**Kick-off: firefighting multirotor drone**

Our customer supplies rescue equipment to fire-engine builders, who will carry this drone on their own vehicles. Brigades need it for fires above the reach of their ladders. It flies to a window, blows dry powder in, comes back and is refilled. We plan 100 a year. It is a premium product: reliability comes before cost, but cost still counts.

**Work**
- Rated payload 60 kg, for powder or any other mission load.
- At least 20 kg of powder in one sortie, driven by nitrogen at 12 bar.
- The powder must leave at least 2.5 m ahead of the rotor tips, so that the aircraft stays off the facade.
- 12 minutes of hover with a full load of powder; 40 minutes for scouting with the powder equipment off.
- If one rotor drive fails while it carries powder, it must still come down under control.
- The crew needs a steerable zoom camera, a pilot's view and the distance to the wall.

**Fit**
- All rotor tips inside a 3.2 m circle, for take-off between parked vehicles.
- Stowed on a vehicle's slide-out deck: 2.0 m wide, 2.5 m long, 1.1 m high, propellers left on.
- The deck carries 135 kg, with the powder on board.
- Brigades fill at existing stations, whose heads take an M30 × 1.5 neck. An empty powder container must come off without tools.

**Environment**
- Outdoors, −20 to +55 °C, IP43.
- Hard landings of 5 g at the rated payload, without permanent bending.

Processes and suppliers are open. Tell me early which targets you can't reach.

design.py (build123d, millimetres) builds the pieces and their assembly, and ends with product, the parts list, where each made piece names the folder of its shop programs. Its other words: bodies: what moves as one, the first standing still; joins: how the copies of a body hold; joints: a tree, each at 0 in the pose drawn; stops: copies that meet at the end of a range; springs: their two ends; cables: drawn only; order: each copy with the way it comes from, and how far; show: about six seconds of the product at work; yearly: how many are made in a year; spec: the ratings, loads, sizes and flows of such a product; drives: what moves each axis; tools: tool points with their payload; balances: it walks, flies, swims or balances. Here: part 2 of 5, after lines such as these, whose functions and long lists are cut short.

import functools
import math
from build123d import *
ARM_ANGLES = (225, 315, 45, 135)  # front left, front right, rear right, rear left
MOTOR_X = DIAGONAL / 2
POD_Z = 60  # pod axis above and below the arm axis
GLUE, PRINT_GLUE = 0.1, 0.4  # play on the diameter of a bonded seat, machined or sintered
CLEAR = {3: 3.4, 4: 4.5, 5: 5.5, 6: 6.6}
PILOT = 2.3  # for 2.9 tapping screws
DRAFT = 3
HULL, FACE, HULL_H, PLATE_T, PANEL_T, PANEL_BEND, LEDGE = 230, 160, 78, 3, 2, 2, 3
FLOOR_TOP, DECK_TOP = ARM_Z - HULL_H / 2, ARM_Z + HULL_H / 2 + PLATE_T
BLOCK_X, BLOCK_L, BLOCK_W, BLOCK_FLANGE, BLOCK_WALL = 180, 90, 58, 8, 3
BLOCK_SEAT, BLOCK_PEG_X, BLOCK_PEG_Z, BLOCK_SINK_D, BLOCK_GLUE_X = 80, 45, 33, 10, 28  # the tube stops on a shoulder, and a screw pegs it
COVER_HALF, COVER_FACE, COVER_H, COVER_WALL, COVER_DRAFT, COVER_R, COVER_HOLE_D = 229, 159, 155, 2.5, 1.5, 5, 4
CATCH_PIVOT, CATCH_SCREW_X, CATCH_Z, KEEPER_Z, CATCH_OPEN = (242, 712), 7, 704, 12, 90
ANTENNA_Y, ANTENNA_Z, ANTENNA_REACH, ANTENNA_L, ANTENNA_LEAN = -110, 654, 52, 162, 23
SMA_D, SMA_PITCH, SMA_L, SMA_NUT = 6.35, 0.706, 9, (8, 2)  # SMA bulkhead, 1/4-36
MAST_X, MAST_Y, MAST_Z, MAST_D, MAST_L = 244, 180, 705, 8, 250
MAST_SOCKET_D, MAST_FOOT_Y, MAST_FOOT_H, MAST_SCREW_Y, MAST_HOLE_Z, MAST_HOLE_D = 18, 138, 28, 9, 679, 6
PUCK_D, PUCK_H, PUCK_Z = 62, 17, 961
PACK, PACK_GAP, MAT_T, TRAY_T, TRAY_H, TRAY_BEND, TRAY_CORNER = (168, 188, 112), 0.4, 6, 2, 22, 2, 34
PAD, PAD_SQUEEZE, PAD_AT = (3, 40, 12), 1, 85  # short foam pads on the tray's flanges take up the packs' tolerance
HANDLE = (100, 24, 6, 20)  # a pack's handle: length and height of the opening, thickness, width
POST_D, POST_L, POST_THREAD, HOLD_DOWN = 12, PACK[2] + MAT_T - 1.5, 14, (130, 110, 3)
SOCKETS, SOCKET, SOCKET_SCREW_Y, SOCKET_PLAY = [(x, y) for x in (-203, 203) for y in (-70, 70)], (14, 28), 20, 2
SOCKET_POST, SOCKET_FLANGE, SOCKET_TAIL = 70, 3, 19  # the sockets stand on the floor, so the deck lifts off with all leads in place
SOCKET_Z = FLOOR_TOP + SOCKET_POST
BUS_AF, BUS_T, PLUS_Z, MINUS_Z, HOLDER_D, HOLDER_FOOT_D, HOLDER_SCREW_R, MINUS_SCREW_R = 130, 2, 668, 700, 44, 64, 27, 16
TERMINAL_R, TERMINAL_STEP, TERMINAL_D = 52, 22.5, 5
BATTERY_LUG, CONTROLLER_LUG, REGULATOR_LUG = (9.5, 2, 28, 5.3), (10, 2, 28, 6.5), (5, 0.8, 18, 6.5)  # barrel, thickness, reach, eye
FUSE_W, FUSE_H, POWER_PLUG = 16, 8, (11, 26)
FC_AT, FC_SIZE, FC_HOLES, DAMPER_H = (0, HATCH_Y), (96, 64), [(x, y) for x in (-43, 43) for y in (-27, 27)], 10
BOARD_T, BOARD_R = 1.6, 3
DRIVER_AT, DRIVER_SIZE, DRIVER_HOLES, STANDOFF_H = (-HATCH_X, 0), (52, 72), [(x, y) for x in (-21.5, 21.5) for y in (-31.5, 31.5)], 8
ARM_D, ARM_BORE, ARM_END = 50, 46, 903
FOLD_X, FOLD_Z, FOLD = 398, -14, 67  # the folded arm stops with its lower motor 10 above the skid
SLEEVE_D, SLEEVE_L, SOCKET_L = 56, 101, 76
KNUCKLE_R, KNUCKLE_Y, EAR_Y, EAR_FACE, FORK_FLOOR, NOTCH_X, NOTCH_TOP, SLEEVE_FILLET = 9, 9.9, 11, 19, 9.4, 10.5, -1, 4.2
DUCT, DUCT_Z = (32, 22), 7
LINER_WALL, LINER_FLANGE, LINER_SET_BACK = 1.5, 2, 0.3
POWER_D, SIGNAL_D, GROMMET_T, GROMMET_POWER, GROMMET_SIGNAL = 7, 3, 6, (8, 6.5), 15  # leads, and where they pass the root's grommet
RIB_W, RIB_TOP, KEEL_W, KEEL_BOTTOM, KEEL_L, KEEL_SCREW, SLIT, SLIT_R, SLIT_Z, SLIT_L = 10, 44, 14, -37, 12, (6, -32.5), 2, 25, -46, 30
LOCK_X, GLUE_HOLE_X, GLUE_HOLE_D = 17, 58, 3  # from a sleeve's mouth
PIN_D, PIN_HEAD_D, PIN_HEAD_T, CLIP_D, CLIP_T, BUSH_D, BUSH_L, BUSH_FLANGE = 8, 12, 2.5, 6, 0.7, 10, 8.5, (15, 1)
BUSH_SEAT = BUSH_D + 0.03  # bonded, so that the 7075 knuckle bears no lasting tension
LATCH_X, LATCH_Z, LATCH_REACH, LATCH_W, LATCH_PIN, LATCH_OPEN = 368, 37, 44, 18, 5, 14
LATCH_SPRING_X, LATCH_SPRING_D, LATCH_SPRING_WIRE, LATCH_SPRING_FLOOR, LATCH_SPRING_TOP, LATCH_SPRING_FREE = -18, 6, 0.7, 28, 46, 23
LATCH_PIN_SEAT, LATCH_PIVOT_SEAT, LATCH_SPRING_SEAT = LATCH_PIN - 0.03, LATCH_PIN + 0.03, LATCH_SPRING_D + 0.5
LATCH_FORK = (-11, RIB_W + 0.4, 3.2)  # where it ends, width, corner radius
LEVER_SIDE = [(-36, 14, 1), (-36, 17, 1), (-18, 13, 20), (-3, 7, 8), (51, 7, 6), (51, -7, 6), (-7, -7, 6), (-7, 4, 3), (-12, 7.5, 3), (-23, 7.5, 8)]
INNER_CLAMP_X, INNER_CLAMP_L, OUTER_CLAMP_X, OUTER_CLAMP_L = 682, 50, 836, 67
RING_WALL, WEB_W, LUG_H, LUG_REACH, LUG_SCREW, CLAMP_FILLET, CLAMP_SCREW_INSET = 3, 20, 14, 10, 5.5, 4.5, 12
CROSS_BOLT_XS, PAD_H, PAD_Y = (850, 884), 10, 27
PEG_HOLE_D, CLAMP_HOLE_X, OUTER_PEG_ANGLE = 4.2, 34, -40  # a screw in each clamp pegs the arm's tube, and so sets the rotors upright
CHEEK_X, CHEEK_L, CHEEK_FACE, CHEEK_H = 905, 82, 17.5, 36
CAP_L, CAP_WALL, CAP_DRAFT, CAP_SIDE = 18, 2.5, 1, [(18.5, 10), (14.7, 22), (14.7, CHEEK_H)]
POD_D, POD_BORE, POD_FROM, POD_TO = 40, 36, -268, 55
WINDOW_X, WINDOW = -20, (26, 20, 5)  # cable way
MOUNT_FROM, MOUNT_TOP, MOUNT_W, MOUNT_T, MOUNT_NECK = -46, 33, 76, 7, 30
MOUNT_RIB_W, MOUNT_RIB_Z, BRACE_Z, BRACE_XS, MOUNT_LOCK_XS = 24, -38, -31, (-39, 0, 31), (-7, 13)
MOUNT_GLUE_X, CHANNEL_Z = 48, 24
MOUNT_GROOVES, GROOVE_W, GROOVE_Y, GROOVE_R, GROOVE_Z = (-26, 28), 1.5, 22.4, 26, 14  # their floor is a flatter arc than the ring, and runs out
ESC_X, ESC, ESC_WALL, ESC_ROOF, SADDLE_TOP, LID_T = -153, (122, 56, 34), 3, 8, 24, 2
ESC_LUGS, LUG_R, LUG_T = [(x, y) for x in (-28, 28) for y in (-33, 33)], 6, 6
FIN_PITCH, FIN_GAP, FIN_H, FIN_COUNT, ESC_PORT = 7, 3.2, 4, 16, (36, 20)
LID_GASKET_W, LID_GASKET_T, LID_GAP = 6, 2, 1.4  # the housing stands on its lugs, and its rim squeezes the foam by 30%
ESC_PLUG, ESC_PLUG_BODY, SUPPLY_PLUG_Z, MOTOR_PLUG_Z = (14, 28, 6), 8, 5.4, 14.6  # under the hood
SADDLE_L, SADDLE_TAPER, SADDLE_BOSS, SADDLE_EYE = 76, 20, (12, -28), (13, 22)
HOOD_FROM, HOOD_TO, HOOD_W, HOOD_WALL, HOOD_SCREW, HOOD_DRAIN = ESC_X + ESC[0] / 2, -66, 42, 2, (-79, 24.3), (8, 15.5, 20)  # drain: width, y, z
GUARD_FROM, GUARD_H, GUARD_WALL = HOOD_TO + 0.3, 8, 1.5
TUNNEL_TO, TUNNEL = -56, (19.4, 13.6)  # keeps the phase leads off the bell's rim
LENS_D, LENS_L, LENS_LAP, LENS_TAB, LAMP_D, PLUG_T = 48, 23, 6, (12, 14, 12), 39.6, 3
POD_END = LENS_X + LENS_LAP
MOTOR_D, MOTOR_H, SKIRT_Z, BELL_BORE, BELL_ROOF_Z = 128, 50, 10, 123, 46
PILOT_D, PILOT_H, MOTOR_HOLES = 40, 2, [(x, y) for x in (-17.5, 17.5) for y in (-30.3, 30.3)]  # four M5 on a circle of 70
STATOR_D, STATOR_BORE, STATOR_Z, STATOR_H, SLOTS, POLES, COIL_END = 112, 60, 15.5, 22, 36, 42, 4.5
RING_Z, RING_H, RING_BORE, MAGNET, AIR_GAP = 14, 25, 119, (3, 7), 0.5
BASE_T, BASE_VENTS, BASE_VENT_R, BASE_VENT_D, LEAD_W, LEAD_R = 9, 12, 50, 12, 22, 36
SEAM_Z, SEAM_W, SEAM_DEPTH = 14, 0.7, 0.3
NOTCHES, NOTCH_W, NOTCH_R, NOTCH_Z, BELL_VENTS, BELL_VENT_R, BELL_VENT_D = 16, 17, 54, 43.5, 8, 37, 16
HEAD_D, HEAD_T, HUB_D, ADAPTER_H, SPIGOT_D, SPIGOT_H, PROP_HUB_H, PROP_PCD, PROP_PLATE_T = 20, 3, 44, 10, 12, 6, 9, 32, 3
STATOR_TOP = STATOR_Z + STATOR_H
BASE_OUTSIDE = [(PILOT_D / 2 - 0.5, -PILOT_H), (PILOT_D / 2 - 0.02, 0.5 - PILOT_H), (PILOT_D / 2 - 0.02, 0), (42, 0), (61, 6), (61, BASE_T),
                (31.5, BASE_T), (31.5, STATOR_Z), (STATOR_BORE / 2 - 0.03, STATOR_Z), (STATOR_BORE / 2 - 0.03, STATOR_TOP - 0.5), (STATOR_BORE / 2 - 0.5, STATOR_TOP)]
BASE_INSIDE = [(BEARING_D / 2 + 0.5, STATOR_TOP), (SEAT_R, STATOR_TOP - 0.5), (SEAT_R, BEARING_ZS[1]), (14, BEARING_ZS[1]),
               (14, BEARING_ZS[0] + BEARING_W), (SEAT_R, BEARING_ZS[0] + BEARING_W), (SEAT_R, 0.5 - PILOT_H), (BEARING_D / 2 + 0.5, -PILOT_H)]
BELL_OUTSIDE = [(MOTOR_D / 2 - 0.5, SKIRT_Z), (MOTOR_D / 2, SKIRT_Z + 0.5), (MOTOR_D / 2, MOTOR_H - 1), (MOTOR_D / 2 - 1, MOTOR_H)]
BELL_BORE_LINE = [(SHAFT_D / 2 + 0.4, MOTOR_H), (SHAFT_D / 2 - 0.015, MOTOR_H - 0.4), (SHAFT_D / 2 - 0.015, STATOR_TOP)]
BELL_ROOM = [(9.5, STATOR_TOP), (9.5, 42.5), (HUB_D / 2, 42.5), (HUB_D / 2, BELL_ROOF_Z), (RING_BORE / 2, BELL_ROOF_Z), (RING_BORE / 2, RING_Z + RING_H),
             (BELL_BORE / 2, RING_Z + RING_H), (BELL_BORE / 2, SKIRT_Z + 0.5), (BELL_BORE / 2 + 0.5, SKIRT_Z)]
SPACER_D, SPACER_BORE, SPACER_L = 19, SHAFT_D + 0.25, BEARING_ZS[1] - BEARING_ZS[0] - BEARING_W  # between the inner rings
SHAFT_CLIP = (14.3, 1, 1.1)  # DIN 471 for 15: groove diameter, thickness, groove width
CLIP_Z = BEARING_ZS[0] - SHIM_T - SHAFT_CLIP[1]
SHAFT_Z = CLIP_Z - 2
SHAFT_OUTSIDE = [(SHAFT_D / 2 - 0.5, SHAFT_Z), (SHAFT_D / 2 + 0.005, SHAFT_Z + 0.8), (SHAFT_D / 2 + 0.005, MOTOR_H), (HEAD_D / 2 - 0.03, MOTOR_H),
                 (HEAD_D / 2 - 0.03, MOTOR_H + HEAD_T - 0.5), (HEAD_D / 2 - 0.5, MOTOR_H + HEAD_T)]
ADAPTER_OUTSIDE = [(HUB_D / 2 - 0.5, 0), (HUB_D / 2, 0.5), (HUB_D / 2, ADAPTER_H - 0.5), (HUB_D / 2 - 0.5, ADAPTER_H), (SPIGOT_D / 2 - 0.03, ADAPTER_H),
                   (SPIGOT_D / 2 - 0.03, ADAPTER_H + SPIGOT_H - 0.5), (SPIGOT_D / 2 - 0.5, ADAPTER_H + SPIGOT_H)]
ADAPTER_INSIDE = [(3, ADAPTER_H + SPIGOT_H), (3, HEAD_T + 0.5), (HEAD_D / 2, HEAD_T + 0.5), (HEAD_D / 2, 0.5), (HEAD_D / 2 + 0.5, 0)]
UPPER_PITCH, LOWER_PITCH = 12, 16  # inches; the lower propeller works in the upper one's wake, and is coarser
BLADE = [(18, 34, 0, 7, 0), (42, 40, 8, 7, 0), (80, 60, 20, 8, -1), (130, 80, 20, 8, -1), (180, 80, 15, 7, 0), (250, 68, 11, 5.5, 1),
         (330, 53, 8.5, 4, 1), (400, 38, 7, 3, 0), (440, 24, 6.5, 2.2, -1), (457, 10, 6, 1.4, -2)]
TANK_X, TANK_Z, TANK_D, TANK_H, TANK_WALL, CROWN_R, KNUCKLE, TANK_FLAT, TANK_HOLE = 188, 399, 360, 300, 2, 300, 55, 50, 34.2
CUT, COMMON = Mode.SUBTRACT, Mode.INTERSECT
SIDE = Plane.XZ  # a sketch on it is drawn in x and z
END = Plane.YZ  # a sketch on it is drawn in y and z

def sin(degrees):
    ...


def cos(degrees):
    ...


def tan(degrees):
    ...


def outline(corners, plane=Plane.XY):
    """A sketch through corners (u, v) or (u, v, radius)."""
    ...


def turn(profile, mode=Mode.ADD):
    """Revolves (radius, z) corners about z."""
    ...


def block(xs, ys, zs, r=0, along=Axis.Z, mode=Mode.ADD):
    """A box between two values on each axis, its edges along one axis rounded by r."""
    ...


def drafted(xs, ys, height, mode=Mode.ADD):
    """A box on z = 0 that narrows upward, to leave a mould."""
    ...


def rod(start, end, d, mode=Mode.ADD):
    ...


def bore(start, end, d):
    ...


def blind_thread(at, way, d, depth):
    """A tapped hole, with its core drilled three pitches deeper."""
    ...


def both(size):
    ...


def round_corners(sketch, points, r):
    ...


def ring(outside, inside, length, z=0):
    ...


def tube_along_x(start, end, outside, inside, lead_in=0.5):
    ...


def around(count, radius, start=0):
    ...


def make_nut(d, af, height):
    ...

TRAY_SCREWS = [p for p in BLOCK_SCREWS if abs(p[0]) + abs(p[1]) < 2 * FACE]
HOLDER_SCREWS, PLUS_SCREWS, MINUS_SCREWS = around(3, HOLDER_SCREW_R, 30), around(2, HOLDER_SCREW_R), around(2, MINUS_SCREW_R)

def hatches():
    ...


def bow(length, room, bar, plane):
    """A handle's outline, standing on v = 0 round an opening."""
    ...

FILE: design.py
def make_catch_base():
    """Bought over-centre catch, about its pivot; the hull lies at -x."""
    wall, z = HULL - CATCH_PIVOT[0], CATCH_Z - CATCH_PIVOT[1]
    with BuildPart() as part:
        block((wall, wall + 5), both(22), (z - 5, z + 5), 2, Axis.X)
        block((wall + 4, 0), both(8), (z, 3))
        rod((0, -4, 0), (0, 4, 0), 8)
        rod((0, -8, 0), (0, 8, 0), 3)
        nose = [(6 * sin(CATCH_OPEN) + t * cos(CATCH_OPEN), 6 * cos(CATCH_OPEN) - t * sin(CATCH_OPEN)) for t in (2, 4)]
        extrude(outline([(0, 0), *nose, (0, -3)], SIDE), 4, both=True)
        for y in both(2 * CATCH_SCREW_X):
            bore((wall, y, z), (wall + 5, y, z), CLEAR[3])
    return part.part


def make_catch_lever():
    top = DECK_TOP + KEEPER_Z + 4 - CATCH_PIVOT[1]
    with BuildPart() as part:
        extrude(outline([(-4, -4, 3.5), (5, -4, 3.5), (4, 14), (0, top + 10, 1), (-3, top + 10, 1), (-8, top + 2), (-8, top), (-3, top), (-3, 8)], SIDE), 8, both=True)
        block((-6, 6), both(8.2), (-5, 6), mode=CUT)
        bore((0, -8, 0), (0, 8, 0), 3)
    return part.part


def make_catch_keeper():
    """Drawn on the cover's wall, with a level top."""
    with BuildPart() as part:
        extrude(outline([(0, KEEPER_Z - 4), (0, KEEPER_Z + 3.98), (-10.35, KEEPER_Z + 3.98 - 10.35 * tan(COVER_DRAFT)), (-10.35, KEEPER_Z + 1), (-5, KEEPER_Z - 4)], END), 11, both=True)
        for x in both(2 * CATCH_SCREW_X):
            bore((x, -5, KEEPER_Z), (x, 0, KEEPER_Z), 3)
    return part.part


def make_antenna():
    """Whip on a swivel; its SMA bulkhead stub points to -x through the panel."""
    with BuildPart() as part:
        rod((-SMA_L, 0, 0), (0, 0, 0), SMA_D)
        rod((0, 0, 0), (ANTENNA_REACH, 0, 0), 10)
        rod((0, 0, 0), (14, 0, 0), 12)
        with Locations(Pos(ANTENNA_REACH, 0, 0) * Rot(0, 180 - ANTENNA_LEAN, 0)):
            with Locations((0, 0, -8)):
                Cone(6.5, 3, ANTENNA_L + 8, align=(Align.CENTER, Align.CENTER, Align.MIN))
    return part.part


def make_mast_socket():
    """About the mast's foot; the hull lies at -x."""
    wall, foot, low = HULL - MAST_X, MAST_FOOT_Y - MAST_Y, -MAST_FOOT_H / 2
    with BuildPart() as part:
        extrude(outline([(wall, foot - 15), (wall, foot + 18), (-8, 0), (8, 0), (0, foot - 15, 5)], Plane.XY.offset(low)), MAST_FOOT_H)
        rod((0, 0, low), (0, 0, 20), MAST_SOCKET_D)
        bore((0, 0, 0), (0, 0, 20), MAST_D + PRINT_GLUE)
        bore((0, 0, low), (0, 0, 0), 5)
        for y in both(2 * MAST_SCREW_Y):
            bore((wall, foot + y, 0), (wall + 10, foot + y, 0), PILOT)
    return part.part


def make_puck_stem():
    with BuildPart() as part:
        seat, floor = (MAST_D + PRINT_GLUE) / 2, MAST_Z + MAST_L - PUCK_Z
        turn([(seat, -22), (6, -22), (7, -10), (18, -2), (18, 0), (2.5, 0), (2.5, floor), (seat, floor)])
    return part.part


def make_puck():
    with BuildPart() as part:
        turn([(0, 0), (PUCK_D / 2, 0, 2), (PUCK_D / 2, PUCK_H, 4), (0, PUCK_H)])
    return part.part


# ---------------------------------------------------------------- batteries and electronics
TRAY_HALF = tuple(size + PACK_GAP / 2 + PAD[0] - PAD_SQUEEZE for size in PACK[:2])
PACKS = [(x * (PACK[0] + PACK_GAP) / 2, y * (PACK[1] + PACK_GAP) / 2) for x in (-1, 1) for y in (-1, 1)]


def tray_plan(half_x, half_y, hole_d, post_d):
    x, y = TRAY_HALF[0] - TRAY_CORNER, TRAY_HALF[1] - TRAY_CORNER
    with BuildSketch() as plan:
        Polygon((half_x, -y), (half_x, y), (x, half_y), (-x, half_y), (-half_x, y), (-half_x, -y), (-x, -half_y), (x, -half_y), align=None)
        with Locations(*TRAY_SCREWS):
            Circle(hole_d / 2, mode=CUT)
        Circle(post_d / 2, mode=CUT)
    return plan.sketch


def tray_bottom():
    return tray_plan(TRAY_HALF[0] - TRAY_BEND, TRAY_HALF[1] - TRAY_BEND, CLEAR[6], CLEAR[6]) - hatches()


def make_battery_tray():
    with BuildPart() as part:
        extrude(tray_bottom(), TRAY_T)
        for plane, half, length in ((SIDE, *TRAY_HALF), (END, *TRAY_HALF[::-1])):
            for s in (-1, 1):
                start = s * (half - TRAY_BEND - 1)
                extrude(outline([(start, 0), (s * (half + TRAY_T), 0, TRAY_BEND + TRAY_T), (s * (half + TRAY_T), TRAY_H), (s * half, TRAY_H), (s * half, TRAY_T, TRAY_BEND), (start, TRAY_T)], plane),
                        length - TRAY_CORNER, both=True)
    return part.part


def make_battery_mat():
    with BuildPart() as part:
        extrude(tray_plan(TRAY_HALF[0] - 3, TRAY_HALF[1] - 3, 13, POST_D + 1), MAT_T)
    return part.part


def make_tray_pad():
    with BuildPart() as part:
        block((-PAD[0], 0), both(PAD[1]), (-PAD[2], 0))
    return part.part


def make_battery():
    with BuildPart() as part:
        block(both(PACK[0]), both(PACK[1]), (0, PACK[2]), 16)
        chamfer(part.edges().group_by(Axis.Z)[-1], 3)
        extrude(bow(*HANDLE[:3], Plane((0, 0, PACK[2]), x_dir=(1, 0, 0), z_dir=(0, -1, 0))), HANDLE[3] / 2, both=True)
    return part.part


def make_battery_post():
    with BuildPart() as part:
        turn([(0, 0), (POST_D / 2 - 0.5, 0), (POST_D / 2, 0.5), (POST_D / 2, POST_L - 0.5), (POST_D / 2 - 0.5, POST_L), (0, POST_L)])
        blind_thread((0, 0, 0), (0, 0, 1), 6, POST_THREAD)
        blind_thread((0, 0, POST_L), (0, 0, -1), 6, POST_THREAD)
    return part.part


def make_hold_down():
    with BuildPart() as part:
        with BuildSketch():
            RectangleRounded(*HOLD_DOWN[:2], 15)
            Circle(CLEAR[6] / 2, mode=CUT)
        extrude(amount=HOLD_DOWN[2])
    return part.part


def make_star_knob():
    with BuildPart() as part:
        turn([(0, -14), (3, -14), (3, 0), (8, 0), (8, 9), (20, 12), (20, 21, 3), (0, 21)])
        for x, y in around(6, 24):
            bore((x, y, 0), (x, y, 21), 16)
    return part.part


def make_battery_socket():
    """z = 0 on the deck's top."""
    foot = SOCKET_Z - DECK_TOP
    with BuildPart() as part:
        block(both(SOCKET[0]), both(SOCKET[1]), (-SOCKET_TAIL, 12), 3)
        block(both(SOCKET[0]), both(2 * SOCKET_SCREW_Y + 10), (foot, foot + SOCKET_FLANGE), 3)
        block(both(10), both(24), (2, 12), 2, mode=CUT)
        block((4, 6), both(4), (2, 12))
        for y in both(2 * SOCKET_SCREW_Y):
            bore((0, y, foot), (0, y, 0), CLEAR[3])
    return part.part


def make_battery_plug():
    with BuildPart() as part:
        block(both(10.04), both(24.04), (2, 12), 2)
        block((3.9, 6), both(4.2), (2, 12), mode=CUT)
        block(both(SOCKET[0]), both(SOCKET[1]), (12, 38), 3)
    return part.part


def make_busbar_holder():
    plus, minus = PLUS_Z - FLOOR_TOP, MINUS_Z - FLOOR_TOP
    with BuildPart() as part:
        turn([(HOLDER_D / 2, 0), (HOLDER_FOOT_D / 2, 0), (HOLDER_FOOT_D / 2, plus), (HOLDER_D / 2, plus), (HOLDER_D / 2, minus), (10, minus), (10, minus - 12), (HOLDER_D / 2 - 3, minus - 20), (HOLDER_D / 2 - 3, 6)])
        for points, z, way in ((HOLDER_SCREWS, 0, 10), (PLUS_SCREWS, plus, -10), (MINUS_SCREWS, minus, -10)):
            for x, y in points:
                bore((x, y, z), (x, y, z + way), PILOT)
    return part.part


BATTERY_ANGLES, CONTROLLER_ANGLES = ([angle + half for angle in angles for half in both(TERMINAL_STEP)] for angles in ((0, 180), ARM_ANGLES))
REGULATOR_ANGLES = both(180 - TERMINAL_STEP)
BRANCH_ANGLES = (*CONTROLLER_ANGLES, *REGULATOR_ANGLES)
TERMINALS = [(TERMINAL_R * cos(angle), TERMINAL_R * sin(angle)) for angle in (*BATTERY_ANGLES, *BRANCH_ANGLES)]


def busbar(opening, screws):
    with BuildPart() as part:
        with BuildSketch() as plan:
            RegularPolygon(BUS_AF / 2, 8, major_radius=False, rotation=22.5)
            fillet(plan.vertices(), 4)
            Circle(opening / 2, mode=CUT)
            with Locations(*screws):
                Circle(CLEAR[3] / 2, mode=CUT)
            with Locations(*TERMINALS):
                Circle(TERMINAL_D / 2, mode=CUT)
        extrude(amount=BUS_T)
    return part.part


def make_plus_busbar():
    return busbar(HOLDER_D + 0.5, PLUS_SCREWS)


def make_minus_busbar():
    return busbar(20, MINUS_SCREWS)


def barrel_z(barrel):
    return barrel / 2 + 0.3


def make_cable_lug(barrel, thickness, reach, eye):
    """About its eye; the barrel, which takes a crimped lead or a plug, points to +x."""
    z = barrel_z(barrel)
    with BuildPart() as part:
        rod((0, 0, 0), (0, 0, thickness), 11)
        block((0, 12), both(barrel), (0, thickness))
        rod((9, 0, z), (reach, 0, z), barrel)
        bore((13, 0, z), (reach, 0, z), 0.7 * barrel)
        bore((0, 0, 0), (0, 0, thickness), eye)
    return part.part


def make_power_plug():
    """About the eye of the lug that it is plugged into."""
    barrel, _, reach, _ = CONTROLLER_LUG
    z, end = barrel_z(barrel), reach + POWER_PLUG[1]
    with BuildPart() as part:
        rod((14, 0, z), (reach, 0, z), 0.7 * barrel + 0.04)
        rod((reach, 0, z), (end, 0, z), POWER_PLUG[0])
        bore((end - 10, 0, z), (end, 0, z), POWER_D)
    return part.part


def make_stud_fuse():
    """Its lower face takes the current from the busbar, its upper one gives it to the lug; it stands clear of the stud."""
    with BuildPart() as part:
        block(both(FUSE_W), both(FUSE_W), (0, FUSE_H), 2)
        bore((0, 0, 0), (0, 0, FUSE_H), TERMINAL_D + 0.3)
    return part.part


def make_collar_nut():
    """Its insulating flange and collar keep the lug off the stud."""
    with BuildPart() as part:
        add(make_nut(TERMINAL_D, 8, 6))
        turn([(TERMINAL_D / 2, 1.2), (4, 1.2), (5, 1), (5, 0), (3.15, 0), (3.15, -0.7), (TERMINAL_D / 2 + 0.1, -0.7), (TERMINAL_D / 2 + 0.1, 0), (TERMINAL_D / 2, 0)])
    return part.part


def finned_unit(size, ear):
    with BuildPart() as part:
        block(both(size[0]), both(size[1]), (0, size[2]), 2)
        block(both(2 * ear + 10), both(14), (0, 2), 3)
        for k in range(-3, 4):
            block(both(size[0]), (k * size[1] / 8 - 1.2, k * size[1] / 8 + 1.2), (size[2] - 3, size[2]), mode=CUT)
        for x in both(2 * ear):
            bore((x, 0, 0), (x, 0, 2), CLEAR[3])
    return part.part


def board(size, holes):
    with BuildPart() as part:
        with BuildSketch():
            RectangleRounded(*size, BOARD_R)
            with Locations(*holes):
                Circle(1.6, mode=CUT)
        extrude(amount=BOARD_T)
    return part.part


def make_flight_board():
    return board(FC_SIZE, FC_HOLES)


def make_valve_board():
    return board(DRIVER_SIZE, DRIVER_HOLES)


def make_post(d, height):
    """Bought standoff or damping bobbin: an M3 stud below, an M3 hole above."""
    with BuildPart() as part:
        turn([(0, -PLATE_T), (1.5, -PLATE_T), (1.5, 0), (d / 2, 0), (d / 2, height), (1.5, height), (1.5, height - 6), (0, height - 6)])
    return part.part


def make_grommet():
    with BuildPart() as part:
        r, wall = MAST_HOLE_D / 2, PANEL_T
        turn([(r / 2, -1.5), (r, -1.5), (1.13 * r, -0.3), (1.13 * r, 0), (r, 0), (r, wall), (r + 1.5, wall), (r + 1.5, wall + 1.5), (r / 2, wall + 1.5)])
    return part.part


# ---------------------------------------------------------------- arm: the sleeves' origin lies on the arm's axis above the hinge pin
def sleeve_section():
    """The profile that both hinge sleeves are cut from: a rib on top for the latch, a keel below for the clamp."""
    with BuildSketch(END) as section:
        Circle(SLEEVE_D / 2)
        Polygon((-RIB_W / 2, 0), (RIB_W / 2, 0), (RIB_W / 2, RIB_TOP), (-RIB_W / 2, RIB_TOP), align=None)
        Polygon((-KEEL_W / 2, 0), (-KEEL_W / 2, KEEL_BOTTOM), (KEEL_W / 2, KEEL_BOTTOM), (KEEL_W / 2, 0), align=None)
    return section.sketch


def sleeve(way, rib):
    """What both sleeves share. way: the side of the hinge that the mouth lies on; rib: what is left of the rib, from the hinge outward."""
    mouth, r = way * SLEEVE_L, SLEEVE_D / 2
    with BuildPart() as part:
        extrude(sleeve_section().moved(Pos(-way * KNUCKLE_R, 0, 0)), SLEEVE_L + KNUCKLE_R, dir=(way, 0, 0))
        extrude(outline([(-way * 20, RIB_TOP + 5), (-way * 20, rib[0][1]), *rib, (mouth + way, r), (mouth + way, RIB_TOP + 5)], SIDE), r, both=True, mode=CUT)
        keel = mouth - way * KEEL_L
        extrude(outline([(-way * 20, -r), (keel, -r, SLEEVE_FILLET), (keel, KEEL_BOTTOM - 1), (-way * 20, KEEL_BOTTOM - 1)], SIDE), r, both=True, mode=CUT)
        extrude(knuckle_side(way), r, both=True, mode=COMMON)
        with Locations(Plane((mouth, 0, 0), z_dir=(way, 0, 0))):
            CounterSinkHole((ARM_D + GLUE) / 2, (ARM_D + GLUE) / 2 + 0.5, SOCKET_L, 90)
        with BuildSketch(END):
            with Locations((0, DUCT_Z)):
                SlotOverall(*DUCT)
        extrude(amount=SLEEVE_L, both=True, mode=CUT)
        with BuildSketch(SIDE):
            with Locations((mouth, SLIT_Z)):
                SlotCenterToCenter(2 * SLIT_L, 2 * SLIT_R)
        extrude(amount=SLIT / 2, both=True, mode=CUT)
        x, z = mouth - way * KEEL_SCREW[0], KEEL_SCREW[1]
        bore((x, 0, z), (x, KEEL_W, z), CLEAR[4])
        bore((x, 0, z), (x, -KEEL_W, z), 4)
        for side in (-1, 1):
            bore((mouth - way * LOCK_X, 0, 0), (mouth - way * LOCK_X, side * r, 0), 4)
            bore((mouth - way * GLUE_HOLE_X, 0, 0), (mouth - way * GLUE_HOLE_X, side * r, 0), GLUE_HOLE_D)
    return part.part


def knuckle_side(way):
    """Seen from the side: all of a sleeve that stays, with the round knuckle that reaches past the joint face and the slope below it that stops the fold."""
    folded = Pos(0, FOLD_Z) * Rot(0, 0, -FOLD)
    stop = [(folded * Pos(*p)).position for p in ((KNUCKLE_R, 0), (FORK_FLOOR, -4), (FORK_FLOOR, -40))]
    corners = [(2 * SLEEVE_L, 60), (0, 60), (0, FOLD_Z), *[(-p.X, p.Y) for p in stop], (2 * SLEEVE_L, stop[-1].Y)]
    with BuildSketch(SIDE) as side:
        Polygon(*[(way * x, z) for x, z in corners[::way]], align=None)
        with Locations((0, FOLD_Z)):
            Circle(KNUCKLE_R)
        round_corners(side, [(0, FOLD_Z + KNUCKLE_R)], SLEEVE_FILLET)
    return side.sketch


LATCH_STOP = (Rot(0, 0, LATCH_OPEN) * Pos(-22, 7.5)).position  # where the lever's tail comes down


def make_root_sleeve():
    x, r = LATCH_X - FOLD_X, SLEEVE_D / 2
    stop_x, stop_z = x + LATCH_STOP.X, LATCH_Z + LATCH_STOP.Y
    rib = [(x + 9, r, SLEEVE_FILLET), (x + 4, LATCH_Z + 5, 2), (x - 4, LATCH_Z + 5, 2), (x - 7, stop_z + 1, SLEEVE_FILLET), (stop_x + 1, stop_z), (stop_x - 3, stop_z - 1), (stop_x - 7, r, SLEEVE_FILLET)]
    with BuildPart() as part:
        add(sleeve(-1, rib))
        for side in (-1, 1):
            block((-NOTCH_X, 20), (side * KNUCKLE_Y, side * 2 * r), (-40, NOTCH_TOP), SLEEVE_FILLET, Axis.Y, CUT)
        bore((0, -r, FOLD_Z), (0, r, FOLD_Z), BUSH_SEAT)
        bore((x, -r, LATCH_Z), (x, r, LATCH_Z), LATCH_PIVOT_SEAT)
        bore((x + LATCH_SPRING_X, 0, LATCH_SPRING_FLOOR), (x + LATCH_SPRING_X, 0, RIB_TOP), LATCH_SPRING_SEAT)
    return part.part


def make_arm_sleeve():
    x, r = LATCH_X + LATCH_REACH - FOLD_X, SLEEVE_D / 2
    rib = [(0, r + 3), (9, RIB_TOP - 1), (38, RIB_TOP - 1, 6), (44, r, SLEEVE_FILLET)]  # its ramp lifts the latch as the arm comes up
    with BuildPart() as part:
        add(sleeve(1, rib))
        block((-20, FORK_FLOOR), both(2 * EAR_Y), (-40, DUCT_Z), mode=CUT)
        for side in (-1, 1):
            block((-20, NOTCH_X), (side * EAR_FACE, side * 2 * r), (-40, NOTCH_TOP), SLEEVE_FILLET, Axis.Y, CUT)
        bore((0, -r, FOLD_Z), (0, r, FOLD_Z), PIN_D)
        with BuildSketch(SIDE):  # the hook's flank is an arc about the lever's pivot, so that the load can't lift the latch
            with BuildLine(mode=Mode.PRIVATE):
                swing = CenterArc((x - LATCH_REACH, LATCH_Z), LATCH_REACH + 0.15, 0.48, LATCH_OPEN)
            SlotArc(swing, LATCH_PIN + 0.8)
        extrude(amount=r, both=True, mode=CUT)
    return part.part


PIN_OUTSIDE = [(PIN_HEAD_D / 2 - 0.5, -PIN_HEAD_T), (PIN_HEAD_D / 2, 0.5 - PIN_HEAD_T), (PIN_HEAD_D / 2, 0), (PIN_D / 2 - 0.015, 0), (PIN_D / 2 - 0.015, 2 * EAR_FACE + 2.2), (PIN_D / 2 - 0.5, 2 * EAR_FACE + 2.7)]
PIN_GROOVE = (2 * EAR_FACE + 0.15, 0.8)  # where it starts, and its width


def make_fold_pin():
    with BuildPart() as part:
        turn([(0, -PIN_HEAD_T), *PIN_OUTSIDE, (0, PIN_OUTSIDE[-1][1])])
        add(ring(PIN_HEAD_D, CLIP_D, PIN_GROOVE[1], PIN_GROOVE[0]), mode=CUT)
    return part.part


def make_fold_bush():
    with BuildPart() as part:
        turn([(PIN_D / 2 + 0.01, BUSH_FLANGE[1]), (BUSH_FLANGE[0] / 2, BUSH_FLANGE[1]), (BUSH_FLANGE[0] / 2, 0), (BUSH_D / 2, 0), (BUSH_D / 2, -BUSH_L), (PIN_D / 2 + 0.01, -BUSH_L)])
    return part.part


def make_duct_liner():
    """Keeps the leads off a sleeve's metal at the fold; its flange lies on the socket's floor, at z = 0"""
    length = SLEEVE_L - SOCKET_L - LINER_SET_BACK
    with BuildPart() as part:
        with BuildSketch():
            SlotOverall(*[size + 2 * LINER_FLANGE for size in DUCT])
        extrude(amount=LINER_FLANGE)
        with BuildSketch():
            SlotOverall(*[size - PRINT_GLUE for size in DUCT])
        extrude(amount=-length)
        with BuildSketch():
            SlotOverall(*[size - PRINT_GLUE - 2 * LINER_WALL for size in DUCT])
        extrude(amount=length, both=True, mode=CUT)
        ends = part.faces().sort_by(Axis.Z)
        fillet([edge for face in (ends[0], ends[-1]) for edge in face.inner_wires()[0].edges()], LINER_WALL / 2)
    return part.part


def make_latch_lever():
    """A fork about its pivot; pressing the tail lifts the cross pin out of the arm sleeve's hook."""
    with BuildPart() as part:
        extrude(outline(LEVER_SIDE, SIDE), LATCH_W / 2, both=True)
        block((LATCH_FORK[0], 70), both(LATCH_FORK[1]), (-20, 20), LATCH_FORK[2], mode=CUT)
        for x in (0, LATCH_REACH):
            bore((x, -LATCH_W, 0), (x, LATCH_W, 0), LATCH_PIN_SEAT)
        bore((LATCH_SPRING_X, 0, 0), (LATCH_SPRING_X, 0, LATCH_SPRING_TOP - LATCH_Z), LATCH_SPRING_SEAT)
    return part.part


def make_latch_spring():
    with BuildPart() as part:
        add(ring(LATCH_SPRING_D, LATCH_SPRING_D - 2 * LATCH_SPRING_WIRE, LATCH_SPRING_TOP - LATCH_SPRING_FLOOR))
    return part.part


def carbon_tube(start, end, hole_x, pegs):
    """pegs: place along the tube, angle from +y toward +z, and diameter of each further hole; all are drilled in one jig."""
    with BuildPart() as part:
        tube_along_x(start, end, ARM_D, ARM_BORE)
        bore((hole_x, -ARM_D, 0), (hole_x, ARM_D, 0), PEG_HOLE_D)
        for x, angle, d in pegs:
            bore((x - FOLD_X, 0, 0), (x - FOLD_X, ARM_D * cos(angle), ARM_D * sin(angle)), d)
    return part.part


def make_root_tube():
    return carbon_tube(BLOCK_X + BLOCK_L - BLOCK_SEAT - FOLD_X, SOCKET_L - SLEEVE_L, LOCK_X - SLEEVE_L, [(BLOCK_X + BLOCK_PEG_X, 90, PEG_HOLE_D + 1)])


def make_arm_tube():
    pegs = [(INNER_CLAMP_X + CLAMP_SCREW_INSET, 0, PEG_HOLE_D), (OUTER_CLAMP_X + CLAMP_SCREW_INSET, OUTER_PEG_ANGLE, PEG_HOLE_D)]
    return carbon_tube(SLEEVE_L - SOCKET_L, ARM_END - FOLD_X, SLEEVE_L - LOCK_X, pegs)


def clamp_lugs(pod_lugs):
    """Height, side and outer radius of each ring that is slit."""
    return [(0, -1, ARM_D / 2 + RING_WALL)] + [(z, 1, POD_D / 2 + RING_WALL) for z in both(2 * POD_Z) if pod_lugs]


def pod_seat(pod_lugs):
    return POD_D + GLUE * (1 if pod_lugs else 2)


def clamp_holes(length, pod_lugs):
    """The peg's thread, then the plain holes through the rings: place on the outside, way in, and diameter."""
    angle, arm_r, pod_r = 0 if pod_lugs else OUTER_PEG_ANGLE, ARM_D / 2 + RING_WALL, POD_D / 2 + RING_WALL
    out = Vector(0, cos(angle), sin(angle))
    holes = [(out * arm_r + (x, 0, 0), -out, d) for x, d in ((CLAMP_SCREW_INSET, 4), (CLAMP_HOLE_X if pod_lugs else length - CLAMP_SCREW_INSET, GLUE_HOLE_D))]
    return holes + [(Vector(x, -pod_r, z), Vector(0, 1, 0), GLUE_HOLE_D) for x in (CLAMP_SCREW_INSET, CLAMP_HOLE_X) for z in both(2 * POD_Z) if pod_lugs]


def clamp_section(pod_lugs, stock=0):
    """Three rings in line: the arm's has a lug toward -y; the pods' have one toward +y, or a pad there for cross bolts. stock: left on the diameters for boring."""
    pod_r, lugs = POD_D / 2 + RING_WALL, clamp_lugs(pod_lugs)
    with BuildSketch(END) as section:
        Circle(ARM_D / 2 + RING_WALL)
        Rectangle(WEB_W, 2 * POD_Z)
        with Locations((0, -POD_Z), (0, POD_Z)):
            Circle(pod_r)
            if not pod_lugs:
                Rectangle(PAD_Y, PAD_H, align=(Align.MIN, Align.CENTER))
        for z, side, r in lugs:
            with Locations((side * (r + LUG_REACH) / 2, z)):
                Rectangle(r + LUG_REACH, LUG_H)
        fillet([v for v in section.vertices() if abs(abs(v.X) - WEB_W / 2) < 1e-6], CLAMP_FILLET)
        if not pod_lugs:
            fillet([v for v in section.vertices() if abs(abs(abs(v.Y) - POD_Z) - PAD_H / 2) < 1e-6 and v.X < pod_r], CLAMP_FILLET)
        fillet([v for v in section.vertices() for z, side, r in lugs if abs(abs(v.Y - z) - LUG_H / 2) < 1e-6 and 0 < side * v.X < r], 1.5)
        Circle((ARM_D + GLUE - stock) / 2, mode=CUT)
        with Locations((0, -POD_Z), (0, POD_Z)):
            Circle((pod_seat(pod_lugs) - stock) / 2, mode=CUT)
    return section.sketch


def triple_clamp(length, pod_lugs):
    with BuildPart() as part:
        extrude(clamp_section(pod_lugs), length)
        chamfer([e for e in part.edges().filter_by(GeomType.CIRCLE) if e.is_closed], 0.5)
        for z, side, r in clamp_lugs(pod_lugs):
            block((0, length), (0, side * (r + LUG_REACH)), (z - SLIT / 2, z + SLIT / 2), mode=CUT)
            for x in (CLAMP_SCREW_INSET, length - CLAMP_SCREW_INSET):
                y, up = side * (r + LUG_SCREW), -1 if z < 0 else 1
                bore((x, y, z), (x, y, z + up * LUG_H), CLEAR[4])
                bore((x, y, z), (x, y, z - up * LUG_H), 4)
        for at, way, d in clamp_holes(length, pod_lugs):
            bore(at - way, at + way * 2 * RING_WALL, d)
        if not pod_lugs:
            for x in CROSS_BOLT_XS:
                for z in both(2 * POD_Z):
                    bore((x - OUTER_CLAMP_X, 0, z), (x - OUTER_CLAMP_X, -PAD_Y, z), CLEAR[4])
                    bore((x - OUTER_CLAMP_X, 0, z), (x - OUTER_CLAMP_X, PAD_Y, z), 4)
    return part.part


def make_inner_clamp():
    return triple_clamp(INNER_CLAMP_L, pod_lugs=True)


def make_outer_clamp():
    return triple_clamp(OUTER_CLAMP_L, pod_lugs=False)


def cheek_section():
    y, flange = MOUNT_RIB_W / 2, POD_Z + MOUNT_RIB_Z
    half = [(y, CHEEK_H), (CHEEK_FACE, CHEEK_H - 1, 1), (CHEEK_FACE, flange, 1), (y + 2, flange - 1, 1), (y + 2, 9, 1), (CAP_SIDE[0][0], 6, 1)]
    with BuildSketch(END) as section:
        add(outline([*half, *[(c[0], -c[1], *c[2:]) for c in half[::-1]], (y, -8, 1), (y + 4.5, -5, 1), (y + 4.5, 5, 1), (y, 8, 1)]))
    return section.sketch


def make_brace_cheek():
    """Two of these, one turned over, tie the motor mounts together and hide the cables between them."""
    with BuildPart() as part:
        extrude(cheek_section(), CHEEK_L)
        for x in BRACE_XS:
            for z, d in ((POD_Z + BRACE_Z, CLEAR[4]), (-POD_Z - BRACE_Z, 4)):
                bore((x + MOTOR_X - CHEEK_X, 0, z), (x + MOTOR_X - CHEEK_X, 30, z), d)
    return part.part


def cap_section(inset=0):
    half = [(y - inset, z + 4 * inset * (z == CHEEK_H)) for y, z in CAP_SIDE]
    side = [(y, -z) for y, z in half[::-1]] + half
    return outline(side + [(-y, z) for y, z in side[::-1]], END)


def cap_envelope():
    with BuildPart() as part:
        extrude(cap_section(), CAP_L, dir=(1, 0, 0), taper=CAP_DRAFT)
        tip = CHEEK_H - CAP_L * tan(DRAFT + 1)
        extrude(outline([(0, -CHEEK_H), (CAP_L, -tip), (CAP_L, tip), (0, CHEEK_H)], SIDE), CHEEK_H, both=True, mode=COMMON)
    return part.part


def make_brace_cap():
    """Closes the brace's outer end; its sides are bonded to the ribs of both motor mounts."""
    with BuildPart() as part:
        add(cap_envelope())
        extrude(cap_section(CAP_WALL), CAP_L - CAP_WALL, dir=(1, 0, 0), taper=CAP_DRAFT / 2, mode=CUT)
        for side in (-1, 1):
            block((CAP_L - CAP_WALL, CAP_L), both(MOUNT_RIB_W + GLUE), (side * (POD_Z + MOUNT_RIB_Z - 0.2), side * CHEEK_H), mode=CUT)
    return part.part


def make_arm_cap():
    with BuildPart() as part:
        rod((0, 0, 0), (1.8, 0, 0), ARM_D)
        rod((-8, 0, 0), (0, 0, 0), ARM_BORE - PRINT_GLUE)
        bore((-8, 0, 0), (0, 0, 0), ARM_BORE - 4)
        block((-1, 2), both(MOUNT_RIB_W + 3), both(32), 6, Axis.X, CUT)
        for side in (-1, 1):
            block((0, 2), both(ARM_D), (side * (POD_Z + MOUNT_RIB_Z - 0.3), side * ARM_D), mode=CUT)
    return part.part


# ---------------------------------------------------------------- drive pod
def cable_window(reach=60):
    block((WINDOW_X - WINDOW[0] / 2, WINDOW_X + WINDOW[0] / 2), both(WINDOW[1]), both(2 * reach), WINDOW[2], mode=CUT)


POD_BOLT_XS, MOUNT_LOCK_D = [x - MOTOR_X for x in CROSS_BOLT_XS], 4.3


def make_pod_tube():
    with BuildPart() as part:
        tube_along_x(POD_FROM, POD_END, POD_D, POD_BORE)
        cable_window()
        for x in POD_BOLT_XS:
            bore((x, -POD_D, 0), (x, POD_D, 0), CLEAR[4])
        for x in MOUNT_LOCK_XS:
            bore((x, 0, 0), (x, POD_D, 0), MOUNT_LOCK_D)
        bore((ESC_X, 0, 0), (ESC_X, 0, -POD_D), CLEAR[5])
    return part.part

def make_pod_plug():
    with BuildPart() as part:
        r = POD_BORE / 2 + 0.2
        turn([(0, PLUG_T), (POD_D / 2 + 1, PLUG_T), (POD_D / 2 + 2, PLUG_T - 1), (POD_D / 2 + 2, 0), (r, 0), (r, -7), (r - 0.8, -8), (r - 1.8, -8), (r - 1.8, PLUG_T - 2), (0, PLUG_T - 2)])
    return part.part


def mount_section(stock=0):
    under = MOUNT_TOP - MOUNT_T
    with BuildSketch(END) as section:
        Circle(POD_D / 2 + RING_WALL)
        add(outline([(-MOUNT_NECK / 2, 0), (MOUNT_NECK / 2, 0), (MOUNT_NECK / 2, under, 2), (MOUNT_W / 2, under, 1), (MOUNT_W / 2, MOUNT_TOP, 1),
                     (-MOUNT_W / 2, MOUNT_TOP, 1), (-MOUNT_W / 2, under, 1), (-MOUNT_NECK / 2, under, 2)]))
        add(outline([(-MOUNT_RIB_W / 2, 0), (-MOUNT_RIB_W / 2, MOUNT_RIB_Z, 1), (MOUNT_RIB_W / 2, MOUNT_RIB_Z, 1), (MOUNT_RIB_W / 2, 0)]))
        Circle((POD_D - stock) / 2 + GLUE, mode=CUT)
    return section.sketch


def make_motor_mount():
    with BuildPart() as part:
        extrude(mount_section().moved(Pos(MOUNT_FROM, 0, 0)), POD_TO - MOUNT_FROM)
        cable_window()
        block((MOUNT_FROM - 10, WINDOW_X), both(WINDOW[1]), (CHANNEL_Z, MOUNT_TOP), mode=CUT)
        bore((0, 0, MOUNT_TOP - PILOT_H - 0.5), (0, 0, MOUNT_TOP), PILOT_D)
        for x, y in MOTOR_HOLES:
            bore((x, y, MOUNT_TOP - MOUNT_T), (x, y, MOUNT_TOP), CLEAR[5])
        for x in BRACE_XS:
            bore((x, -MOUNT_RIB_W, BRACE_Z), (x, MOUNT_RIB_W, BRACE_Z), CLEAR[4])
        for x in MOUNT_LOCK_XS:
            bore((x, 0, 0), (x, POD_D, 0), 4)
            bore((x, 0, 0), (x, -POD_D, 0), GLUE_HOLE_D)
        bore((MOUNT_GLUE_X, -POD_D, 0), (MOUNT_GLUE_X, POD_D, 0), GLUE_HOLE_D)
        for side in (-1, 1):
            with BuildSketch(*[END.offset(x) for x in MOUNT_GROOVES]):
                with Locations((side * GROOVE_Y, 0)):
                    Rectangle(10, 2 * GROOVE_Z)
                with Locations((side * (GROOVE_Y - GROOVE_R), 0)):
                    Circle(GROOVE_R, mode=CUT)
            extrude(amount=GROOVE_W / 2, both=True, mode=CUT)
    return part.part


def saddle_section(stock=0):
    r, under = POD_D / 2 + RING_WALL, SADDLE_TOP - LUG_T
    edge = ESC_LUGS[-1][1] + LUG_R
    with BuildSketch(END) as section:
        Circle(r)
        add(outline([(-r, 0), (r, 0), (r, under, 3), (edge, under), (edge, SADDLE_TOP), (-edge, SADDLE_TOP), (-edge, under), (-r, under, 3)]))
        add(outline([(-SADDLE_BOSS[0] / 2, 0), (-SADDLE_BOSS[0] / 2, SADDLE_BOSS[1], 2), (SADDLE_BOSS[0] / 2, SADDLE_BOSS[1], 2), (SADDLE_BOSS[0] / 2, 0)]))
        Circle((POD_D - stock) / 2 + GLUE, mode=CUT)
    return section.sketch


def esc_plan(lugs=True, tail=0):
    """The controller box seen from above, with its four lugs."""
    with BuildSketch() as plan:
        with Locations((tail / 2, 0)):
            RectangleRounded(ESC[0] + tail, ESC[1], 4)
        if lugs:
            with Locations(*[(x, 0) for x in {x for x, _ in ESC_LUGS}]):
                SlotCenterToCenter(2 * ESC_LUGS[-1][1], 2 * LUG_R, rotation=90)
            round_corners(plan, [(x + dx, math.copysign(ESC[1] / 2, y)) for x, y in ESC_LUGS for dx in both(2 * LUG_R)], 3.2)
    return plan.sketch


def make_esc_saddle():
    short = SADDLE_L / 2 - 60 * tan(SADDLE_TAPER)
    with BuildPart() as part:
        extrude(saddle_section(), SADDLE_L / 2, both=True)
        extrude(outline([(-SADDLE_L / 2, SADDLE_TOP), (-short, SADDLE_TOP - 60), (short, SADDLE_TOP - 60), (SADDLE_L / 2, SADDLE_TOP)], SIDE), 50, both=True, mode=COMMON)
        extrude(esc_plan(), 50, both=True, mode=COMMON)
        with BuildSketch(SIDE):
            SlotOverall(SADDLE_EYE[1], SADDLE_EYE[0], rotation=90)
        extrude(amount=POD_D, both=True, mode=CUT)
        for x, y in ESC_LUGS:
            bore((x, y, 0), (x, y, SADDLE_TOP), 4)
        bore((0, 0, 0), (0, 0, SADDLE_BOSS[1]), 5)
    return part.part


def make_esc_lid():
    with BuildPart() as part:
        extrude(esc_plan(tail=HOOD_TO - ESC_X - ESC[0] / 2), LID_T)
        for x, y in ESC_LUGS:
            bore((x, y, 0), (x, y, LID_T), CLEAR[4])
        for y in both(2 * HOOD_SCREW[1]):
            bore((HOOD_SCREW[0] - ESC_X, y, 0), (HOOD_SCREW[0] - ESC_X, y, LID_T), PILOT)
    return part.part


def make_lid_gasket():
    with BuildPart() as part:
        with BuildSketch():
            add(esc_plan(lugs=False))
            RectangleRounded(ESC[0] - 2 * LID_GASKET_W, ESC[1] - 2 * LID_GASKET_W, 3, mode=CUT)
        extrude(amount=LID_GASKET_T)
    return part.part


def make_esc_housing():
    with BuildPart() as part:
        extrude(esc_plan(lugs=False), ESC[2])
        extrude(esc_plan(), LUG_T)
        block(both(ESC[0] - 2 * ESC_WALL), both(ESC[1] - 2 * ESC_WALL), (0, ESC[2] - ESC_ROOF), 6.5, mode=CUT)
        block((0, ESC[0]), both(ESC_PORT[0]), (0, ESC_PORT[1]), mode=CUT)
        block(both(ESC[0]), both(ESC[1] + 2), (0, LID_GAP), mode=CUT)
        with BuildSketch(Plane.XY.offset(ESC[2])):
            with GridLocations(FIN_PITCH, 1, FIN_COUNT, 1):
                Rectangle(FIN_GAP, ESC[1])
        extrude(amount=-FIN_H, mode=CUT)
        for x, y in ESC_LUGS:
            bore((x, y, 0), (x, y, LUG_T), CLEAR[4])
    return part.part


def plug_tongue(key, z, tight=0, mode=Mode.ADD):
    """What a controller's plug and its socket share, in the housing's frame; key: the side that a rib stands on."""
    length, width, height = ESC_PLUG
    with BuildSketch(END.offset(ESC[0] / 2), mode=Mode.PRIVATE) as section:
        with Locations((0, z)):
            RectangleRounded(width + tight, height + tight, 1.5)
            with Locations((key * width / 2, 0)):
                Rectangle(3, 2)
    return extrude(section.sketch, length, dir=(-1, 0, 0), mode=mode)


def make_esc_board():
    """Bought power stage, bonded to the roof of its housing; its sealed socket is bonded into the port and closes it"""
    roof = ESC[2] - ESC_ROOF
    with BuildPart() as part:
        block((-20, 52), both(40), (roof - 3, roof), 2)
        block(both(110), both(46), (roof - 5, roof - 3), 5)
        for y in (-14, 0, 14):
            rod((-52, y, roof - 11), (-22, y, roof - 11), 12.5)
        for x in (-10, 6, 22):
            for y in (-12, 12):
                block((x - 5, x + 5), (y - 6, y + 6), (roof - 7.5, roof - 5))
        block((34, 44), both(34), (LID_GASKET_T, roof - 5), 1)
        block((40, ESC[0] / 2), both(ESC_PORT[0] - GLUE), (LID_GAP, ESC_PORT[1] - GLUE / 2))
        plug_tongue(1, SUPPLY_PLUG_Z, mode=CUT)
        plug_tongue(-1, MOTOR_PLUG_Z, mode=CUT)
    return part.part


def make_esc_plug(key, z):
    with BuildPart() as part:
        plug_tongue(key, z, tight=0.04)
        block((ESC[0] / 2, ESC[0] / 2 + ESC_PLUG_BODY), both(ESC_PLUG[1] + 4), (z - 4.3, z + 4.3), 2, Axis.X)
    return part.part


def hood_room():
    with BuildPart() as room:
        drafted((HOOD_FROM - 5, HOOD_TO - HOOD_WALL), both(HOOD_W - 2 * HOOD_WALL), ESC[2] - HOOD_WALL)
        fillet([edge for edge in room.edges() if edge.center().Z > 1], 1)
    return room.part


def hood_envelope():
    """A notch in each shoulder drains the hood of an inverted pod."""
    x, (width, y, z) = HOOD_SCREW[0], HOOD_DRAIN
    with BuildPart() as drains:
        extrude(outline([(x - width / 2, ESC[2]), (x - 1, z), (x + 1, z), (x + width / 2, ESC[2])], SIDE), HOOD_W, both=True)
        block((HOOD_FROM, HOOD_TO), both(2 * y), (0, ESC[2]), mode=CUT)
        add(hood_room(), mode=CUT)
    with BuildPart() as part:
        drafted((HOOD_FROM, HOOD_TO), both(HOOD_W), ESC[2])
        fillet(part.edges().group_by(Axis.Z)[-1].sort_by(Axis.X)[1:], HOOD_WALL + 1)
        drafted((HOOD_FROM, HOOD_TO), both(ESC[1]), HOOD_WALL)
        add(drains.part, mode=CUT)
    return part.part


def make_cable_hood():
    """Covers the controller's plugs; z = 0 on the lid."""
    with BuildPart() as part:
        add(hood_envelope())
        add(hood_room(), mode=CUT)
        drafted((HOOD_FROM, HOOD_TO + 5), both(LEAD_W), TUNNEL[1] + 1, CUT)
        for y in both(2 * HOOD_SCREW[1]):
            bore((HOOD_SCREW[0], y, 0), (HOOD_SCREW[0], y, HOOD_WALL), CLEAR[3])
    return part.part


def guard_envelope():
    with BuildPart() as part:
        drafted((GUARD_FROM, MOUNT_FROM), both(HOOD_W), GUARD_H)
        drafted((GUARD_FROM, TUNNEL_TO), both(TUNNEL[0] + 2 * GUARD_WALL), TUNNEL[1] + GUARD_WALL)
    return part.part


def make_lead_guard():
    """Covers the leads from the hood to the mount, which both its wings are bonded to; its tunnel reaches into the notch of the motor's base. z = 0 on the lid."""
    with BuildPart() as part:
        add(guard_envelope())
        drafted((GUARD_FROM - 5, MOUNT_FROM + 5), both(TUNNEL[0]), TUNNEL[1], CUT)
        for ys in ((TUNNEL[0] / 2 + GUARD_WALL, HOOD_W / 2 - GUARD_WALL), (GUARD_WALL - HOOD_W / 2, -TUNNEL[0] / 2 - GUARD_WALL)):
            drafted((GUARD_FROM + GUARD_WALL, MOUNT_FROM - GUARD_WALL), ys, GUARD_H - GUARD_WALL, CUT)
    return part.part


def lens_envelope():
    """About the pod tube's axis z; the tab points to -x."""
    r = LENS_D / 2
    with BuildPart() as part:
        turn([(0, 0), (r, 0), (r - 0.3, 9, 8), (r - 2.5, LENS_L - 6, 6), (r - 10, LENS_L, 6), (0, LENS_L)])
        with Locations(*[(x, y, 8) for x, y in around(8, r + 3.5, 22.5)]):
            Cone(5, 5.6, LENS_L - 8, align=(Align.CENTER, Align.CENTER, Align.MIN), mode=CUT)
        drafted((-r - LENS_TAB[0], 3 - r), both(LENS_TAB[1]), LENS_TAB[2])
    return part.part


def make_lamp_lens():
    """Slips over the pod tube's end on a bead of silicone, and holds the lamp board against it."""
    r, seat, shoulder = LENS_D / 2, POD_D / 2 + 0.15, LENS_LAP + BOARD_T
    with BuildPart() as part:
        add(lens_envelope())
        turn([(0, 0), (seat + 0.1, 0), (seat, shoulder), (seat - 0.9, shoulder), (seat - 1, shoulder + 2, 3), (r - 5.8, LENS_L - 7.8, 3), (r - 11.2, LENS_L - 3.2, 3), (0, LENS_L - 3.2)], CUT)
        drafted((2.5 - r - LENS_TAB[0], 0.9 - r), both(LENS_TAB[1] - 5), LENS_TAB[2] - 2.5, CUT)
    return part.part


def make_lamp_board():
    with BuildPart() as part:
        Cylinder(LAMP_D / 2, BOARD_T, align=(Align.CENTER, Align.CENTER, Align.MIN))
    return part.part


# ---------------------------------------------------------------- motor and propeller
def make_motor_base():
    with BuildPart() as part:
        turn(BASE_OUTSIDE + BASE_INSIDE)
        for x, y in MOTOR_HOLES:
            bore((x, y, 0), (x, y, BASE_T), 5)
        for x, y in around(BASE_VENTS, BASE_VENT_R):
            bore((x, y, 0), (x, y, BASE_T), BASE_VENT_D)
        block((-80, -LEAD_R), both(LEAD_W), (-1, BASE_T), 5, mode=CUT)
    return part.part


def make_stator():
    """Bought, wound and varnished: a laminated star with a coil on each tooth."""
    r, root = STATOR_D / 2, STATOR_BORE / 2 + 5
    with BuildPart() as part:
        add(ring(2 * root + 1, STATOR_BORE, STATOR_H, STATOR_Z))
        with BuildSketch(Plane.XY.offset(STATOR_Z - COIL_END)):
            with PolarLocations(0, SLOTS):
                Polygon((root, -2.6), (r - 3, -4.1), (r - 3, 4.1), (root, 2.6), align=None)
        extrude(amount=STATOR_H + 2 * COIL_END)
        with BuildSketch(Plane.XY.offset(STATOR_Z)):
            with PolarLocations(0, SLOTS):
                Polygon((r - 3, -2), (r - 0.1, -3.8), (r - 0.1, 3.8), (r - 3, 2), align=None)
        extrude(amount=STATOR_H)
    return part.part


def make_magnet_ring():
    with BuildPart() as part:
        add(ring(BELL_BORE - GLUE, RING_BORE, RING_H, RING_Z))
        with BuildSketch(Plane.XY.offset(STATOR_Z)):
            with PolarLocations(STATOR_D / 2 + AIR_GAP, POLES):
                Rectangle(MAGNET[0] + 0.2, MAGNET[1], align=(Align.MIN, Align.CENTER))
        extrude(amount=STATOR_H)
    return part.part


def make_motor_bell():
    with BuildPart() as part:
        turn(BELL_OUTSIDE + BELL_BORE_LINE + BELL_ROOM)
        add(ring(MOTOR_D + 2, MOTOR_D - 2 * SEAM_DEPTH, SEAM_W, SEAM_Z), mode=CUT)
        with BuildSketch(Plane.XY.offset(NOTCH_Z)):
            with PolarLocations(NOTCH_R + 10, NOTCHES):
                RectangleRounded(20, NOTCH_W, 4.5)
        extrude(amount=MOTOR_H, mode=CUT)
        for x, y in around(BELL_VENTS, BELL_VENT_R):
            bore((x, y, NOTCH_Z), (x, y, MOTOR_H), BELL_VENT_D)
        for x, y in around(4, PROP_PCD / 2):
            bore((x, y, STATOR_TOP), (x, y, MOTOR_H), 5)
    return part.part


def make_motor_shaft():
    with BuildPart() as part:
        turn([(0, SHAFT_Z), *SHAFT_OUTSIDE, (0, MOTOR_H + HEAD_T)])
        add(ring(HEAD_D, SHAFT_CLIP[0], SHAFT_CLIP[2], CLIP_Z), mode=CUT)
    return part.part


def make_bearing_spacer():
    return ring(SPACER_D, SPACER_BORE, SPACER_L)


def make_shaft_clip():
    with BuildPart() as part:
        with BuildSketch():
            with Locations((-0.5, 0)):
                Circle(9)
            with Locations(*around(1, 9, 14), *around(1, 9, -14)):
                Circle(1.8)
                Circle(0.85, mode=CUT)
            Circle(SHAFT_CLIP[0] / 2, mode=CUT)
            Rectangle(20, 1, align=(Align.MIN, Align.CENTER), mode=CUT)
        extrude(amount=SHAFT_CLIP[1])
    return part.part


def make_prop_adapter():
    with BuildPart() as part:
        turn(ADAPTER_OUTSIDE + ADAPTER_INSIDE)
        for x, y in around(4, PROP_PCD / 2):
            bore((x, y, 0), (x, y, ADAPTER_H), CLEAR[5])
    return part.part


def make_prop_plate():
    with BuildPart() as part:
        with BuildSketch():
            Circle(HUB_D / 2)
            Circle(SPIGOT_D / 2, mode=CUT)
            with Locations(*around(4, PROP_PCD / 2)):
                Circle(CLEAR[5] / 2, mode=CUT)
        extrude(amount=PROP_PLATE_T)
    return part.part


def blade_section(radius, chord, angle, thickness, height, hand):
    """A cambered aerofoil across +y; with hand 1 its leading edge points to -x, so that it lifts when turning anticlockwise."""
    stations = [(1, 0.04, 0), (0.75, 0.3, 0.5), (0.45, 0.48, 0.85), (0.2, 0.46, 0.7), (0.05, 0.27, 0.25)]
    camber = 0.04 * chord * min(angle / 8, 1)

    def point(along, above):
        u = (along - (0.5 if radius < 50 else 0.3)) * chord
        return hand * (u * cos(angle) + above * sin(angle)), radius, height + above * cos(angle) - u * sin(angle)

    points = [point(s, c * camber + t * thickness) for s, t, c in stations] + [point(0, 0)] + [point(s, c * camber - t * thickness) for s, t, c in stations[::-1]]
    return Face(Wire([Edge.make_spline([Vector(p) for p in points], parameters=list(range(len(points)))), Edge.make_line(points[-1], points[0])]))


def make_propeller(hand, pitch):
    with BuildPart() as blade:
        loft([blade_section(radius, chord, math.degrees(math.atan(tan(angle) * pitch / UPPER_PITCH)), *rest, hand) for radius, chord, angle, *rest in BLADE])
    with BuildPart() as part:
        Cylinder(HUB_D / 2 + 4, PROP_HUB_H)
        with PolarLocations(0, 2):
            add(blade.part)
        bore((0, 0, -10), (0, 0, 10), SPIGOT_D)
        for x, y in around(4, PROP_PCD / 2):
            bore((x, y, -10), (x, y, 10), CLEAR[5])
    return part.part


# ---------------------------------------------------------------- tanks and plumbing
def shell_line(inset):
    """Half a tank from its flat top to its equator: two functions, for crown and knuckle, that turn a fraction of the arc into a point (radius, z)."""
    top, crown, knuckle, centre = TANK_H / 2 - inset, CROWN_R - inset, KNUCKLE - inset, TANK_D / 2 - KNUCKLE
    hub = TANK_H / 2 - math.sqrt(CROWN_R ** 2 - (TANK_FLAT / 2) ** 2)
    start, blend = math.degrees(math.acos((top - hub) / crown)), math.degrees(math.asin(centre / (CROWN_R - KNUCKLE)))
    shoulder = hub + (CROWN_R - KNUCKLE) * cos(blend)
    on_crown = lambda f: (crown * sin(start + f * (blend - start)), hub + crown * cos(start + f * (blend - start)))
    on_knuckle = lambda f: (centre + knuckle * sin(blend + f * (90 - blend)), shoulder + knuckle * cos(blend + f * (90 - blend)))
    return on_crown, on_knuckle
